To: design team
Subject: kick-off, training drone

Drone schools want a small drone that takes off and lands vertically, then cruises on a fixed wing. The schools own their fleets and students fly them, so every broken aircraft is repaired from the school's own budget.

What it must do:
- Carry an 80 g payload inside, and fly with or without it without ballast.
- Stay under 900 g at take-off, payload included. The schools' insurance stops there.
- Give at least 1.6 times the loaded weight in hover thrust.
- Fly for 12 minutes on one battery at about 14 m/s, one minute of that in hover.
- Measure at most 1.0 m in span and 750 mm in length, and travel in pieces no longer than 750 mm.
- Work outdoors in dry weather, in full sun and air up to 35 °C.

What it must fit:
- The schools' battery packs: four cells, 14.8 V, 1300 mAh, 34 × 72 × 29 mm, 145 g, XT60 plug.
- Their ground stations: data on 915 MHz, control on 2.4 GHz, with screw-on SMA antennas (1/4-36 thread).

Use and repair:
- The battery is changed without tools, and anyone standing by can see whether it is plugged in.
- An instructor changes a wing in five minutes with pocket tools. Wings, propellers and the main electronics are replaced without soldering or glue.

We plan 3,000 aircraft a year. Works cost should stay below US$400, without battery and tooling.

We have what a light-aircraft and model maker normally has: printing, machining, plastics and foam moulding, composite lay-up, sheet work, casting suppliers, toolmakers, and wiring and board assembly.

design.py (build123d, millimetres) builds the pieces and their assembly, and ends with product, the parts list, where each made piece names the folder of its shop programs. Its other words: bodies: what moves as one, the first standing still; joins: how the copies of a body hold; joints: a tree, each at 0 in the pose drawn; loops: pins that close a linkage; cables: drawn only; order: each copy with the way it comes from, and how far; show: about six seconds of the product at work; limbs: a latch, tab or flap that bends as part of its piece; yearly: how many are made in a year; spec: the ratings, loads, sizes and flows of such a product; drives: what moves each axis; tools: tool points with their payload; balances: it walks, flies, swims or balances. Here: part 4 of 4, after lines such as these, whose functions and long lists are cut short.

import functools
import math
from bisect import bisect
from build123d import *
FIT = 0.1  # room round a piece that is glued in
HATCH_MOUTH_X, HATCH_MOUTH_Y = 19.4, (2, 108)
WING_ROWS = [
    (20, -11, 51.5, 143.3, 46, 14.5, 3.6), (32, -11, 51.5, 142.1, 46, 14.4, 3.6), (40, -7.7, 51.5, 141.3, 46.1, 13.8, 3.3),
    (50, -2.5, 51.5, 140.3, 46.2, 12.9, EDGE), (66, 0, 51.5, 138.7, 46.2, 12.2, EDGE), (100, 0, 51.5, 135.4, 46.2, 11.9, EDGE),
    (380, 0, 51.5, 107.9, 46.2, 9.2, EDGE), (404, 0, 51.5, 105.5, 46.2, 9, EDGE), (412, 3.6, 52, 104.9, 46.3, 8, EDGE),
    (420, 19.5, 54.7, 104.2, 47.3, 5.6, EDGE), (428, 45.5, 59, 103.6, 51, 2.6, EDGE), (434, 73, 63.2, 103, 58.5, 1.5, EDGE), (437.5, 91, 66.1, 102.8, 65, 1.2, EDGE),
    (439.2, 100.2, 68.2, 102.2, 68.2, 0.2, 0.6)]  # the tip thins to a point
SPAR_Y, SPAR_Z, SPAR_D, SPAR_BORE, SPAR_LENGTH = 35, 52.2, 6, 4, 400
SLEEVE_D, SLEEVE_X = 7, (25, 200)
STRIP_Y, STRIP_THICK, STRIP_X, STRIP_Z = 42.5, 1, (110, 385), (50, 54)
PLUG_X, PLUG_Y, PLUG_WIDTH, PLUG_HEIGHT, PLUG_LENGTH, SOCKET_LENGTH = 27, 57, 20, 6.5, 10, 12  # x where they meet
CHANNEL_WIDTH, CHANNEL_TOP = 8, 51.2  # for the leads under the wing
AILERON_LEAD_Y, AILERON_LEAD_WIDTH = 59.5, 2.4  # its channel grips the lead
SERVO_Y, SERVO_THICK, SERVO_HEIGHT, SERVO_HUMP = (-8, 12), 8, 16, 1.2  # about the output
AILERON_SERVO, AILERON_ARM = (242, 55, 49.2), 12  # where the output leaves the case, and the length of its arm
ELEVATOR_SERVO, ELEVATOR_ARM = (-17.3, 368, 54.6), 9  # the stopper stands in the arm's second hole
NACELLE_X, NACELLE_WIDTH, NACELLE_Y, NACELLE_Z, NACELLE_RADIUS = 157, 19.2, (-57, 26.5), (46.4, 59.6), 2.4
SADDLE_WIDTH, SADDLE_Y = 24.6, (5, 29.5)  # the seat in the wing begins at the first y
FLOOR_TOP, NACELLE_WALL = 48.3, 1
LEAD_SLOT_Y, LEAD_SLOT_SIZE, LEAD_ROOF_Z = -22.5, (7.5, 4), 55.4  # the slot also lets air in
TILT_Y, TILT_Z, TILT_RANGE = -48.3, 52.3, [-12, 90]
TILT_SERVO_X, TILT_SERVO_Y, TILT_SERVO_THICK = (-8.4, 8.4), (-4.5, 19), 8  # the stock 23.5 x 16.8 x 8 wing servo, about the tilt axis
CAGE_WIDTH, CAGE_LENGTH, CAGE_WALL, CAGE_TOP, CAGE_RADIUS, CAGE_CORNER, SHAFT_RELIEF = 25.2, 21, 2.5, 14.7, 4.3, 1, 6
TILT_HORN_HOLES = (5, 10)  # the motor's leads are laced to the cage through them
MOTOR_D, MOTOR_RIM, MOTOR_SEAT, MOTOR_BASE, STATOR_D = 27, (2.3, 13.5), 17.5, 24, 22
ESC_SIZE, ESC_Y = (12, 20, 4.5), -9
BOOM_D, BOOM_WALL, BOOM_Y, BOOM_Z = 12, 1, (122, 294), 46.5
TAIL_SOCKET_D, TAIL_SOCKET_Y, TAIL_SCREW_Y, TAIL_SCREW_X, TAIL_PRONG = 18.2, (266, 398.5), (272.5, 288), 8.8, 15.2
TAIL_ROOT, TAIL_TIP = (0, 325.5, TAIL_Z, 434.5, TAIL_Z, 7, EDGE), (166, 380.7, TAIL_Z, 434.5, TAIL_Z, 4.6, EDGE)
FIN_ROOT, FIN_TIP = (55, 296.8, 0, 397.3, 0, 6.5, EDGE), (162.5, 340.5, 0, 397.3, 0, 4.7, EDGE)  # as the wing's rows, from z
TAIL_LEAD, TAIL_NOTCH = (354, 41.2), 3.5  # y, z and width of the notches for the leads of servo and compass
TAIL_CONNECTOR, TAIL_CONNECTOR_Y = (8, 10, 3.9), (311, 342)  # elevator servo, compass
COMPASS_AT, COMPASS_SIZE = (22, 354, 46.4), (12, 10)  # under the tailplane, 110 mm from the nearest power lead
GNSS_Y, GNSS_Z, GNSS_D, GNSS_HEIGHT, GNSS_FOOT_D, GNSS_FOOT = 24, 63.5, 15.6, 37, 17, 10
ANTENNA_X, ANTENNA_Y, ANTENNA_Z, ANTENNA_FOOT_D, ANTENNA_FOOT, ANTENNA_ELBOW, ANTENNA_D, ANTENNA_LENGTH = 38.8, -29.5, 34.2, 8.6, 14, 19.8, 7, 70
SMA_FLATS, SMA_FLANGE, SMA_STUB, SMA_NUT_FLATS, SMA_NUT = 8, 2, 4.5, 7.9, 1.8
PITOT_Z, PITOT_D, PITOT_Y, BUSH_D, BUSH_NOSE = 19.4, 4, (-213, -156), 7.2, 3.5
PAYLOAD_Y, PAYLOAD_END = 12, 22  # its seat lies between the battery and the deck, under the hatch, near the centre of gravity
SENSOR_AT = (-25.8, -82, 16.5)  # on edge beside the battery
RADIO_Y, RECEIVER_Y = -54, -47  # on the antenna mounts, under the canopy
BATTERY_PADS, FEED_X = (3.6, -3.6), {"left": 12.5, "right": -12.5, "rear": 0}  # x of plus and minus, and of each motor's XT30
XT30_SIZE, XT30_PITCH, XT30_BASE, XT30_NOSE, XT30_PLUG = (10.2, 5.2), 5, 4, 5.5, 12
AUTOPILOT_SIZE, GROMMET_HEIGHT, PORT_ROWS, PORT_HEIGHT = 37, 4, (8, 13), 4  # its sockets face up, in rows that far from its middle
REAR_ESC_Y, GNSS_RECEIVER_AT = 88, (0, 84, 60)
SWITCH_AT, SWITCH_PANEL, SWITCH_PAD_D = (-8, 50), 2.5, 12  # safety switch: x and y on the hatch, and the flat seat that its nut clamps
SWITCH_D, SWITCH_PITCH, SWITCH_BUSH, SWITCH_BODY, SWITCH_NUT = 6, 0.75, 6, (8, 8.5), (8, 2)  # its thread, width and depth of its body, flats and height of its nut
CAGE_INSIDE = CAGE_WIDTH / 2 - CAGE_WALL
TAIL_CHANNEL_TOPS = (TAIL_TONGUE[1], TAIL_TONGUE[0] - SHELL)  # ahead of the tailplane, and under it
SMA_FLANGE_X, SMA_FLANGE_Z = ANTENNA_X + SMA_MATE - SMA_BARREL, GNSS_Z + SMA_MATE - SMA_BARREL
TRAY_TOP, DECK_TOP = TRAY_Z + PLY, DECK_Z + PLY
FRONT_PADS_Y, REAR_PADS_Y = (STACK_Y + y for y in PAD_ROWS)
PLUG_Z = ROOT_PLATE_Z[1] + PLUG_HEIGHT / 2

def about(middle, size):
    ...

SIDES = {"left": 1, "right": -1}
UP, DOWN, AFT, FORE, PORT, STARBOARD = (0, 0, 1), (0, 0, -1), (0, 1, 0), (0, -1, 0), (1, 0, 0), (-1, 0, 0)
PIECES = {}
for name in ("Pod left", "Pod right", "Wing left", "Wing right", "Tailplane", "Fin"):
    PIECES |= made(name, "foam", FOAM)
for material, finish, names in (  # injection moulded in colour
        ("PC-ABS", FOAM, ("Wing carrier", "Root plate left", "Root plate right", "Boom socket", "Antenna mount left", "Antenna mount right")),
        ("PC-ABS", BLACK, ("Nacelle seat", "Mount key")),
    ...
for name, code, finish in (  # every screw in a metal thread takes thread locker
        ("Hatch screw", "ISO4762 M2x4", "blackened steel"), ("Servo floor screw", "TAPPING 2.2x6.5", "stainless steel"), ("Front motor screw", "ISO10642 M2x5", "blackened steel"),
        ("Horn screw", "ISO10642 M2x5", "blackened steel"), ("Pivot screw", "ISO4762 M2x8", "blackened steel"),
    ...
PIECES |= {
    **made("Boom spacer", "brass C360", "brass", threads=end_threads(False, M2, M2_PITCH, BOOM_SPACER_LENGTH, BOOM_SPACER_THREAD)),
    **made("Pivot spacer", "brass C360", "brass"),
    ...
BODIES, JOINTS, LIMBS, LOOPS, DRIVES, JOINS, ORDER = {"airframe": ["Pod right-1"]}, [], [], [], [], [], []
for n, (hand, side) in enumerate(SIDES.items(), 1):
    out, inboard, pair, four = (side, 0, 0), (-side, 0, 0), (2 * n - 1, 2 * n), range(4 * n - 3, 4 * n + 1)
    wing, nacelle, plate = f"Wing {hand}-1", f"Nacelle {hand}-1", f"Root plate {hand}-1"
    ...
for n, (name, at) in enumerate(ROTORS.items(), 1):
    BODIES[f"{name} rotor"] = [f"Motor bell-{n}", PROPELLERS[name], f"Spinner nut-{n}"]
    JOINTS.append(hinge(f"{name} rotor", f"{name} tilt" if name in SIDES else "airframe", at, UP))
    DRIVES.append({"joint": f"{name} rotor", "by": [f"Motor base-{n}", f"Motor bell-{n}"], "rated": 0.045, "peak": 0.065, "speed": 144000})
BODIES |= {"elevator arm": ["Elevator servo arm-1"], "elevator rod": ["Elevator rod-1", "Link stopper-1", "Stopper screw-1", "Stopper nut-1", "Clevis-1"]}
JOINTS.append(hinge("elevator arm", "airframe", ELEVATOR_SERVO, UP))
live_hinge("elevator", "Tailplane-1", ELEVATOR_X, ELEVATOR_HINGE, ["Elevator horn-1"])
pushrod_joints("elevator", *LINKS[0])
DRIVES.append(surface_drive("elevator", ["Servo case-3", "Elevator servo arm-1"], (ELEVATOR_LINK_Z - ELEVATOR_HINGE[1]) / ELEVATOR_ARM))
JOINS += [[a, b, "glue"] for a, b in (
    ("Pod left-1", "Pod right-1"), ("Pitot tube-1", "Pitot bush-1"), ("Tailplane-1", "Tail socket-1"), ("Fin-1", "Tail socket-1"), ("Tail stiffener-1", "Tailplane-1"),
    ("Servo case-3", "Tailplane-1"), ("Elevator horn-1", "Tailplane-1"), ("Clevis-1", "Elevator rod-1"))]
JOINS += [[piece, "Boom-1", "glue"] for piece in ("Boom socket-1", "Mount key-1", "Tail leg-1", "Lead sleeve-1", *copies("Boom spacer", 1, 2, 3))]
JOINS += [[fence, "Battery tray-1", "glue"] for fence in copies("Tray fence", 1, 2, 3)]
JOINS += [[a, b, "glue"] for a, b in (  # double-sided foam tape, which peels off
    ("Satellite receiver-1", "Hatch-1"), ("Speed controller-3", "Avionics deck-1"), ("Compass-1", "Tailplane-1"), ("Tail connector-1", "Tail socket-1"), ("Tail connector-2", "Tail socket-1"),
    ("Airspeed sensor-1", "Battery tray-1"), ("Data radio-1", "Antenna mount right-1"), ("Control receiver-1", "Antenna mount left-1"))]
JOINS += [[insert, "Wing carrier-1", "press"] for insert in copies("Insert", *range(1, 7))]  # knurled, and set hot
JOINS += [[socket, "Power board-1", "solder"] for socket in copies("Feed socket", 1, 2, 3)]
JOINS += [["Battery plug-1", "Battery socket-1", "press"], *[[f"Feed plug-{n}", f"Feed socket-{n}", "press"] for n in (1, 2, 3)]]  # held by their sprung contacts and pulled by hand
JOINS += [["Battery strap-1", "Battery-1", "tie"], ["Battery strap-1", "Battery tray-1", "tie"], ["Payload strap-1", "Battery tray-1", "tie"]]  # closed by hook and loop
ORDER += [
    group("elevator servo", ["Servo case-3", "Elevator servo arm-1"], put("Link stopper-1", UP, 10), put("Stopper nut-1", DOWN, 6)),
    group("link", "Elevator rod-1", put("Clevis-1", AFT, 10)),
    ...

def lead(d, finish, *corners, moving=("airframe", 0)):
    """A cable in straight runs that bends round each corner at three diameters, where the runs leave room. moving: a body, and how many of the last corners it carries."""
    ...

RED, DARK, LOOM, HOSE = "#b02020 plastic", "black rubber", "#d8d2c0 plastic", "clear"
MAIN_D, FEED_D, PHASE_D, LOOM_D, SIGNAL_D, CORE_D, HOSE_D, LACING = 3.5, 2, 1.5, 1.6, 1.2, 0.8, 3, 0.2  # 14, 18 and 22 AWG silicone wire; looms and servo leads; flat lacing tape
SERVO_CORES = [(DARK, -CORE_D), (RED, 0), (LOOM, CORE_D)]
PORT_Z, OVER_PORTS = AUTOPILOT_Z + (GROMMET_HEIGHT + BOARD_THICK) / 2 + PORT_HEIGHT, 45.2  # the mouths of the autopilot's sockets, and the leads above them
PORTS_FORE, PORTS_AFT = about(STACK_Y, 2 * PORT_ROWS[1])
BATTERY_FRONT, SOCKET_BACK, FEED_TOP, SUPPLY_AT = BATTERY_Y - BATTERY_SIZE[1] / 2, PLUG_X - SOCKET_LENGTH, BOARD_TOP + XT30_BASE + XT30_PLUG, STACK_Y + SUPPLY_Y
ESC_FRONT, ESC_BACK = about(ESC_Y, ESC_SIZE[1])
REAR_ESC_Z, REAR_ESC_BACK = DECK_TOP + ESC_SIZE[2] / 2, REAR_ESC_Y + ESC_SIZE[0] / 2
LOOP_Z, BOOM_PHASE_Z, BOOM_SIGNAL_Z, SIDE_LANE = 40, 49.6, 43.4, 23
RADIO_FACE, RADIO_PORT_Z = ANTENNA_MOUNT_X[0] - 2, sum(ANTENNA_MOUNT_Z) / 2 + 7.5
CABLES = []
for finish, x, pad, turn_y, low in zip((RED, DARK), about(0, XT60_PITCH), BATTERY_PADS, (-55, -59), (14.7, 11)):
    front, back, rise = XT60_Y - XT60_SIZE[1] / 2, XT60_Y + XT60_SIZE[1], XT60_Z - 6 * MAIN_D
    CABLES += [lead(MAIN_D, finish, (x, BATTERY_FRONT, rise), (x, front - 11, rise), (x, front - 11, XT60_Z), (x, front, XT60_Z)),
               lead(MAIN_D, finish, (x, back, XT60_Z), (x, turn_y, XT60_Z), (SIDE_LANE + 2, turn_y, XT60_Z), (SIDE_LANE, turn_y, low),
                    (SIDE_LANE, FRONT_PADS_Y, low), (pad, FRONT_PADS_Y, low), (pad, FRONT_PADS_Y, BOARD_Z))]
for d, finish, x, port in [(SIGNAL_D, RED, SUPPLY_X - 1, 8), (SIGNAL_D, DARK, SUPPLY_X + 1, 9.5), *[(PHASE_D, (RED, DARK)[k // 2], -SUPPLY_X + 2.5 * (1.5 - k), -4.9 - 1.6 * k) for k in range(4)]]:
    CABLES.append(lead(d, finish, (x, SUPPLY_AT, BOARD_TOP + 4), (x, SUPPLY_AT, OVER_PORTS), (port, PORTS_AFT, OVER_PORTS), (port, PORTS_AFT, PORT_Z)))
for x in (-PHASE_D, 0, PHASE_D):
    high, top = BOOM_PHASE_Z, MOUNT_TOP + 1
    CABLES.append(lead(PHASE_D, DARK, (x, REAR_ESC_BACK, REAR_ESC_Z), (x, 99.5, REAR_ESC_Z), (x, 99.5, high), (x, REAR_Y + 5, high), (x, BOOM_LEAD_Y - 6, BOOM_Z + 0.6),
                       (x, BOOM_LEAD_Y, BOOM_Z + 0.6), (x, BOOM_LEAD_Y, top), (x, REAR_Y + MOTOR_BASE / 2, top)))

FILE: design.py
# On each side: the wing's leads by way of its plug, one feed of the rear speed controller, and the antenna's lead
for hand, side in SIDES.items():
    def wire(d, finish, *corners, **more):
        CABLES.append(lead(d, finish, *[(side * x, y, z) for x, y, z in corners], **more))

    plug_end, under_spar = PLUG_X + PLUG_LENGTH, SPAR_Z - SLEEVE_D / 2 - 1.2
    inner, outer = (DARK, RED)[::side]
    for finish, x, lane, y in zip((inner, outer), about(FEED_X["left"], XT30_PITCH), (6.2, 8.6), (PLUG_Y - 7, PLUG_Y + 7)):
        wire(FEED_D, finish, (x, REAR_PADS_Y, FEED_TOP), (x, REAR_PADS_Y, PLUG_Z), (lane, PORTS_AFT + 4, PLUG_Z), (lane, y, PLUG_Z), (SOCKET_BACK, y, PLUG_Z))
    wire(FEED_D, outer, (XT30_PITCH / 2, REAR_PADS_Y, FEED_TOP), (XT30_PITCH / 2, REAR_PADS_Y, PLUG_Z), (14, 99, PLUG_Z), (16, 98, REAR_ESC_Z + 2), (16, REAR_ESC_Y - 2, REAR_ESC_Z), (ESC_SIZE[1] / 2, REAR_ESC_Y - 2, REAR_ESC_Z))
    wire(LOOM_D, LOOM, (PORT_ROWS[0] + 1, PLUG_Y, PORT_Z), (PORT_ROWS[0] + 1, PLUG_Y, PLUG_Z), (SOCKET_BACK, PLUG_Y, PLUG_Z))

    def channel(pole, lane, lift=0.0):
        x, y, z, low = NACELLE_X + lane, PLUG_Y + lane, CHANNEL_TOP - 3.4 + lift, under_spar + lift
        return [(plug_end, PLUG_Y + pole, PLUG_Z + lift), (plug_end + 5, PLUG_Y + pole, PLUG_Z + lift), (plug_end + 16, y, z), (x, y, z), (x, STRIP_Y, low), (x, SPAR_Y - 2.5, low), (x, SADDLE_Y[1] - 2, FLOOR_TOP + 1.2 + lift)]

    for d, finish, pole, lane in ((FEED_D, inner, -6.5, -2.8), (SIGNAL_D, LOOM, -2.5, -0.8), (FEED_D, outer, 6.5, 2.8)):
        wire(d, finish, *channel(pole, lane), (NACELLE_X + lane, ESC_BACK, FLOOR_TOP + 1.2))
    for finish, lift in SERVO_CORES:
        x, z = NACELLE_X + 0.7, TILT_Z + 1.8 + lift
        wire(CORE_D, finish, *channel(0, 0.7, lift), (x, ESC_BACK + 10, FLOOR_TOP + 1.2 + lift), (x, ESC_BACK + 2, z), (x, TILT_Y + TILT_SERVO_Y[1], z))
        wire(CORE_D, finish, (plug_end, AILERON_LEAD_Y + lift, PLUG_Z + 0.6), (AILERON_SERVO[0] - SERVO_HEIGHT, AILERON_LEAD_Y + lift, PLUG_Z + 0.6))

    # The phases are laced down the back of the cage's driven arm, and leave it 6 mm from the tilt axis in a loop that hangs free under the nacelle
    def behind_arm(x, z, gap=PHASE_D / 2 + FIT):
        return NACELLE_X + x, TILT_Y + CAGE_RADIUS + 0.4 + gap + (CAGE_LENGTH / 2 - CAGE_RADIUS - 0.4) * z / (CAGE_TOP - CAGE_WALL), TILT_Z + z

    for lane in (-PHASE_D, 0, PHASE_D):
        x, arm_x, top = NACELLE_X + lane, CAGE_WIDTH / 2 + lane, TILT_Z + CAGE_TOP + 1
        exit_x, exit_y = (MOTOR_BASE / 2 * f(math.radians(35) + 2 * lane / MOTOR_BASE) for f in (math.sin, math.cos))
        wire(PHASE_D, DARK, (x, ESC_FRONT, FLOOR_TOP + 3), (x, LEAD_SLOT_Y, FLOOR_TOP + 3), (x, LEAD_SLOT_Y, LOOP_Z), (NACELLE_X + arm_x, TILT_Y + 5, LOOP_Z),
             behind_arm(arm_x, 1), behind_arm(arm_x, CAGE_TOP - 3), (NACELLE_X + arm_x, TILT_Y + 16 - lane, top), (NACELLE_X + exit_x, TILT_Y + exit_y, top), moving=(f"{hand} tilt", 4))
    for z in TILT_HORN_HOLES:
        near, far, hole = CAGE_INSIDE - LACING, CAGE_WIDTH / 2 + 1.5 * PHASE_D + LACING, (NACELLE_X + CAGE_WIDTH / 2 - 1, TILT_Y, TILT_Z + z)
        wire(LACING, DARK, hole, (NACELLE_X + near, *hole[1:]), behind_arm(near, z, PHASE_D + 2 * LACING), behind_arm(far, z, PHASE_D + 2 * LACING), behind_arm(far, z, 0),
             (NACELLE_X + CAGE_WIDTH / 2 + LACING, *hole[1:]), hole, moving=(f"{hand} tilt", 7))
    y = RECEIVER_Y + 4.5 if side > 0 else RADIO_Y + 11
    wire(SIGNAL_D, DARK, (SMA_FLANGE_X - SMA_STUB, ANTENNA_Y, ANTENNA_Z), (SIDE_LANE, ANTENNA_Y, ANTENNA_Z), (SIDE_LANE, y, ANTENNA_Z - 10), (RADIO_FACE, y, ANTENNA_Z - 10))


def to_the_tail(x, lane):
    """From the autopilot's rear row, between the XT30 plugs and through the boom under its spacers."""
    by_plugs = math.copysign(3, x) + x
    return [(x, PORTS_AFT, PORT_Z), (x, PORTS_AFT, OVER_PORTS), (x, SUPPLY_AT, OVER_PORTS), (by_plugs, REAR_PADS_Y, OVER_PORTS), (x + math.copysign(1, x), 99.5, BOOM_SIGNAL_Z),
            (lane, HATCH_MOUTH_Y[1] - 2, BOOM_SIGNAL_Z), (lane, BOOM_Y[1] + 2, BOOM_SIGNAL_Z)]


def to_the_canopy(x, lane, z):
    """From the autopilot's front row, under the spar and along the side of the bay."""
    return [(x, PORTS_FORE, PORT_Z), (x, PORTS_FORE, OVER_PORTS), (x, SPAR_Y, OVER_PORTS), (x, SPAR_Y - 10, z), (lane, PAYLOAD_Y + 4, z)]


# Elevator servo and compass, each by way of its connector in the tail socket; the compass's lead is shielded
(NOTCH_Y, NOTCH_Z), UNDER_CONNECTOR = TAIL_LEAD, TAIL_CHANNEL_TOPS[1] - TAIL_CONNECTOR[2] - 1
SERVO_CONNECTOR_Z, CONNECTOR_Z = (top - TAIL_CONNECTOR[2] / 2 for top in TAIL_CHANNEL_TOPS)
(ELEVATOR_IN, ELEVATOR_OUT), (COMPASS_IN, COMPASS_OUT) = (about(y, TAIL_CONNECTOR[1]) for y in TAIL_CONNECTOR_Y)
for finish, core in SERVO_CORES:
    lane, (x, y, _) = core - 1.6, ELEVATOR_SERVO
    CABLES += [lead(CORE_D, finish, *to_the_tail(core - 2.8, lane), (lane, ELEVATOR_IN - 3, SERVO_CONNECTOR_Z), (lane, ELEVATOR_IN, SERVO_CONNECTOR_Z)),
               lead(CORE_D, finish, (lane, ELEVATOR_OUT, SERVO_CONNECTOR_Z), (lane, ELEVATOR_OUT + 3, SERVO_CONNECTOR_Z), (lane, COMPASS_IN - 7, UNDER_CONNECTOR), (lane, COMPASS_OUT + 2, UNDER_CONNECTOR),
                    (lane, NOTCH_Y + core, NOTCH_Z), (x + core, NOTCH_Y + core, NOTCH_Z), (x + core, y + SERVO_Y[0], NOTCH_Z))]
CABLES += [
    lead(LOOM_D, LOOM, *to_the_tail(2.8, 1.2), (1.2, ELEVATOR_OUT, CONNECTOR_Z), (1.2, COMPASS_IN, CONNECTOR_Z)),
    lead(SIGNAL_D, LOOM, (1.2, COMPASS_OUT, CONNECTOR_Z), (1.2, NOTCH_Y, NOTCH_Z), (TAIL_PRONG / 2 + 1, NOTCH_Y, NOTCH_Z), (COMPASS_AT[0] - 5.25, NOTCH_Y, COMPASS_AT[2] - 3))]

# Rear speed controller's signal; satellite receiver, with 50 mm of slack to lift the hatch; its antenna, over the spar; safety switch, folded so that it lifts with the hatch; the two radios; airspeed sensor and its hoses
CABLES += [
    lead(SIGNAL_D, LOOM, (5.2, PORTS_AFT, PORT_Z), (5.2, PORTS_AFT, OVER_PORTS), (5.2, SUPPLY_AT, OVER_PORTS), (7.6, REAR_PADS_Y, OVER_PORTS), (7.6, 98, OVER_PORTS - 2), (7.6, 98, REAR_ESC_Z), (7.6, REAR_ESC_BACK, REAR_ESC_Z)),
    lead(LOOM_D, LOOM, (0, PORTS_AFT, PORT_Z), (0, PORTS_AFT, 46.8), (0, 47, 46.8), (0, 47, 56.8), (0, GNSS_RECEIVER_AT[1] - 10.75, 56.8)),
    lead(SIGNAL_D, DARK, (0, GNSS_Y, SMA_FLANGE_Z - SMA_STUB), (0, GNSS_Y, 48.2), (9, GNSS_Y, 48.2), (9, GNSS_Y, GNSS_RECEIVER_AT[2] - 1), (9, GNSS_RECEIVER_AT[1] - 11, GNSS_RECEIVER_AT[2] - 1)),
    lead(SIGNAL_D, LOOM, (-2.5, PORTS_FORE, PORT_Z), (-2.5, PORTS_FORE, 54), (-2.5, 71.5, 54), (SWITCH_AT[0], 71.5, 54), (SWITCH_AT[0], SWITCH_AT[1] + SWITCH_BODY[0] / 2, 54)),
    lead(LOOM_D, LOOM, *to_the_canopy(-8.5, -SIDE_LANE, RADIO_PORT_Z), (-SIDE_LANE + 1, RADIO_Y, RADIO_PORT_Z), (4 - RADIO_FACE, RADIO_Y, RADIO_PORT_Z)),
    *[lead(CORE_D, finish, *to_the_canopy(8 + core, SIDE_LANE + core, RADIO_PORT_Z), (SIDE_LANE + core, RECEIVER_Y + core, RADIO_PORT_Z), (RADIO_FACE - 3, RECEIVER_Y + core, RADIO_PORT_Z)) for finish, core in SERVO_CORES],
    lead(LOOM_D, LOOM, *to_the_canopy(-5.5, -SIDE_LANE, RADIO_PORT_Z - 4), (-SIDE_LANE, -10, SENSOR_AT[2]), (-22, SENSOR_AT[1] + 9.75, SENSOR_AT[2])),
    lead(HOSE_D, HOSE, (0, PITOT_Y[1] + 5, PITOT_Z), (0, -140, PITOT_Z), (SENSOR_AT[0] + 5, -112, SENSOR_AT[2] - 2.5), (SENSOR_AT[0] + 5, SENSOR_AT[1] - 13, SENSOR_AT[2] - 2.5)),
    lead(HOSE_D, HOSE, (0, PITOT_Y[1] - 2.5, PITOT_Z + 6), (0, PITOT_Y[1] - 2.5, 37), (-6, -136, 35), (SENSOR_AT[0] + 5, -112, SENSOR_AT[2] + 2.5), (SENSOR_AT[0] + 5, SENSOR_AT[1] - 13, SENSOR_AT[2] + 2.5))]

FLIGHT = [  # seconds, rear rotor running, left and right tilt, aileron, elevator
    (0.8, 1, 0, 0, 0, 0), (0.6, 1, -12, 12, 0, 0), (1.4, 1, 90, 90, 0, 0), (0.6, 0, 90, 90, 20, -20), (0.8, 0, 90, 90, -20, 20), (0.4, 0, 90, 90, 0, 0), (1.4, 1, 0, 0, 0, 0)]
SHOW, SHOW_SPIN, front_turn, rear_turn = [], 900, 0, 0
for seconds, running, left_tilt, right_tilt, aileron, elevator in FLIGHT:
    front_turn += round(SHOW_SPIN * seconds)
    rear_turn += round(SHOW_SPIN * seconds) * running
    SHOW.append({"move": {"left rotor": -front_turn, "right rotor": front_turn, "rear rotor": rear_turn, "left tilt": left_tilt, "right tilt": right_tilt,
                          "left aileron": aileron, "right aileron": -aileron, "elevator": elevator}, "seconds": seconds, "steady": True})

product = {
    "name": "Tilt-rotor VTOL fixed-wing drone",
    "yearly": 3000,
    "pieces": PIECES,
    "bodies": BODIES,
    "joins": JOINS,
    "joints": JOINTS,
    "limbs": LIMBS,
    "loops": LOOPS,
    "drives": DRIVES,
    "tools": [{"on": "Battery tray-1", "at": [0, PAYLOAD_Y, TRAY_TOP], "payload_kg": 0.08}],
    "balances": True,  # it flies
    # Rails
    #   14.8 V, 48 A at most: battery, XT60, 14 AWG pair, power board with its 60 A fuse and shunt. Pulling the XT60 isolates all; the transmitter's kill switch stops the motors.
    #   14.8 V, 16 A, three times: power board, XT30, 18 AWG pair, 20 A speed controller, three phase leads, motor. The front pairs pass the wing plugs, the rear phases the boom.
    #   6 V, 5 A: step-down on the power board, two 3 A contacts and two 22 AWG wires to a pole, the autopilot's servo rail, five servos, which draw 3.9 A when all stall.
    #   5 V, 2 A: step-down on the power board, two 1 A contacts to a pole, port pair, with which run the voltage and current signals, autopilot, and from there radios and sensors: 0.7 A in all.
    # Signals, all at the autopilot
    #   Outputs 1 to 3: speed controllers; 4 and 5: tilt servos; 6 and 7: aileron servos. Those of a wing share one loom to its plug. Output 8: elevator servo, through the boom and a tail connector.
    #   Serial ports: satellite receiver, data radio on 915 MHz, control receiver on 2.4 GHz, each with a coaxial lead to its antenna.
    #   I2C: compass, by a shielded lead through the boom and a tail connector, and airspeed sensor with two hoses to the pitot tube.
    #   Safety switch: a push-button on the hatch, with an input of its own. Until it is pressed, outputs 1 to 3 stay off.
    #   The pack has no protection of its own, for a cut-off would stop the rotors in flight: the fuse guards it against a short, and the autopilot lands before it is flat.
    #   The motors have neither encoder nor brake; each servo has its own potentiometer.
    "cables": CABLES,
    "order": ORDER,
    "show": SHOW,
    "spec": {
        "grams": 730,
        "size": [round(2 * WING_ROWS[-1][0]), TAIL_ROOT[3] - PITOT_Y[0], FIN_TIP[0]],
        "volts": 14.8,
        "loads": [{"on": f"Motor base-{n}", "newtons": 5, "way": list(UP)} for n in (1, 2, 3)]},  # full thrust; hovering takes 2.5 N
}
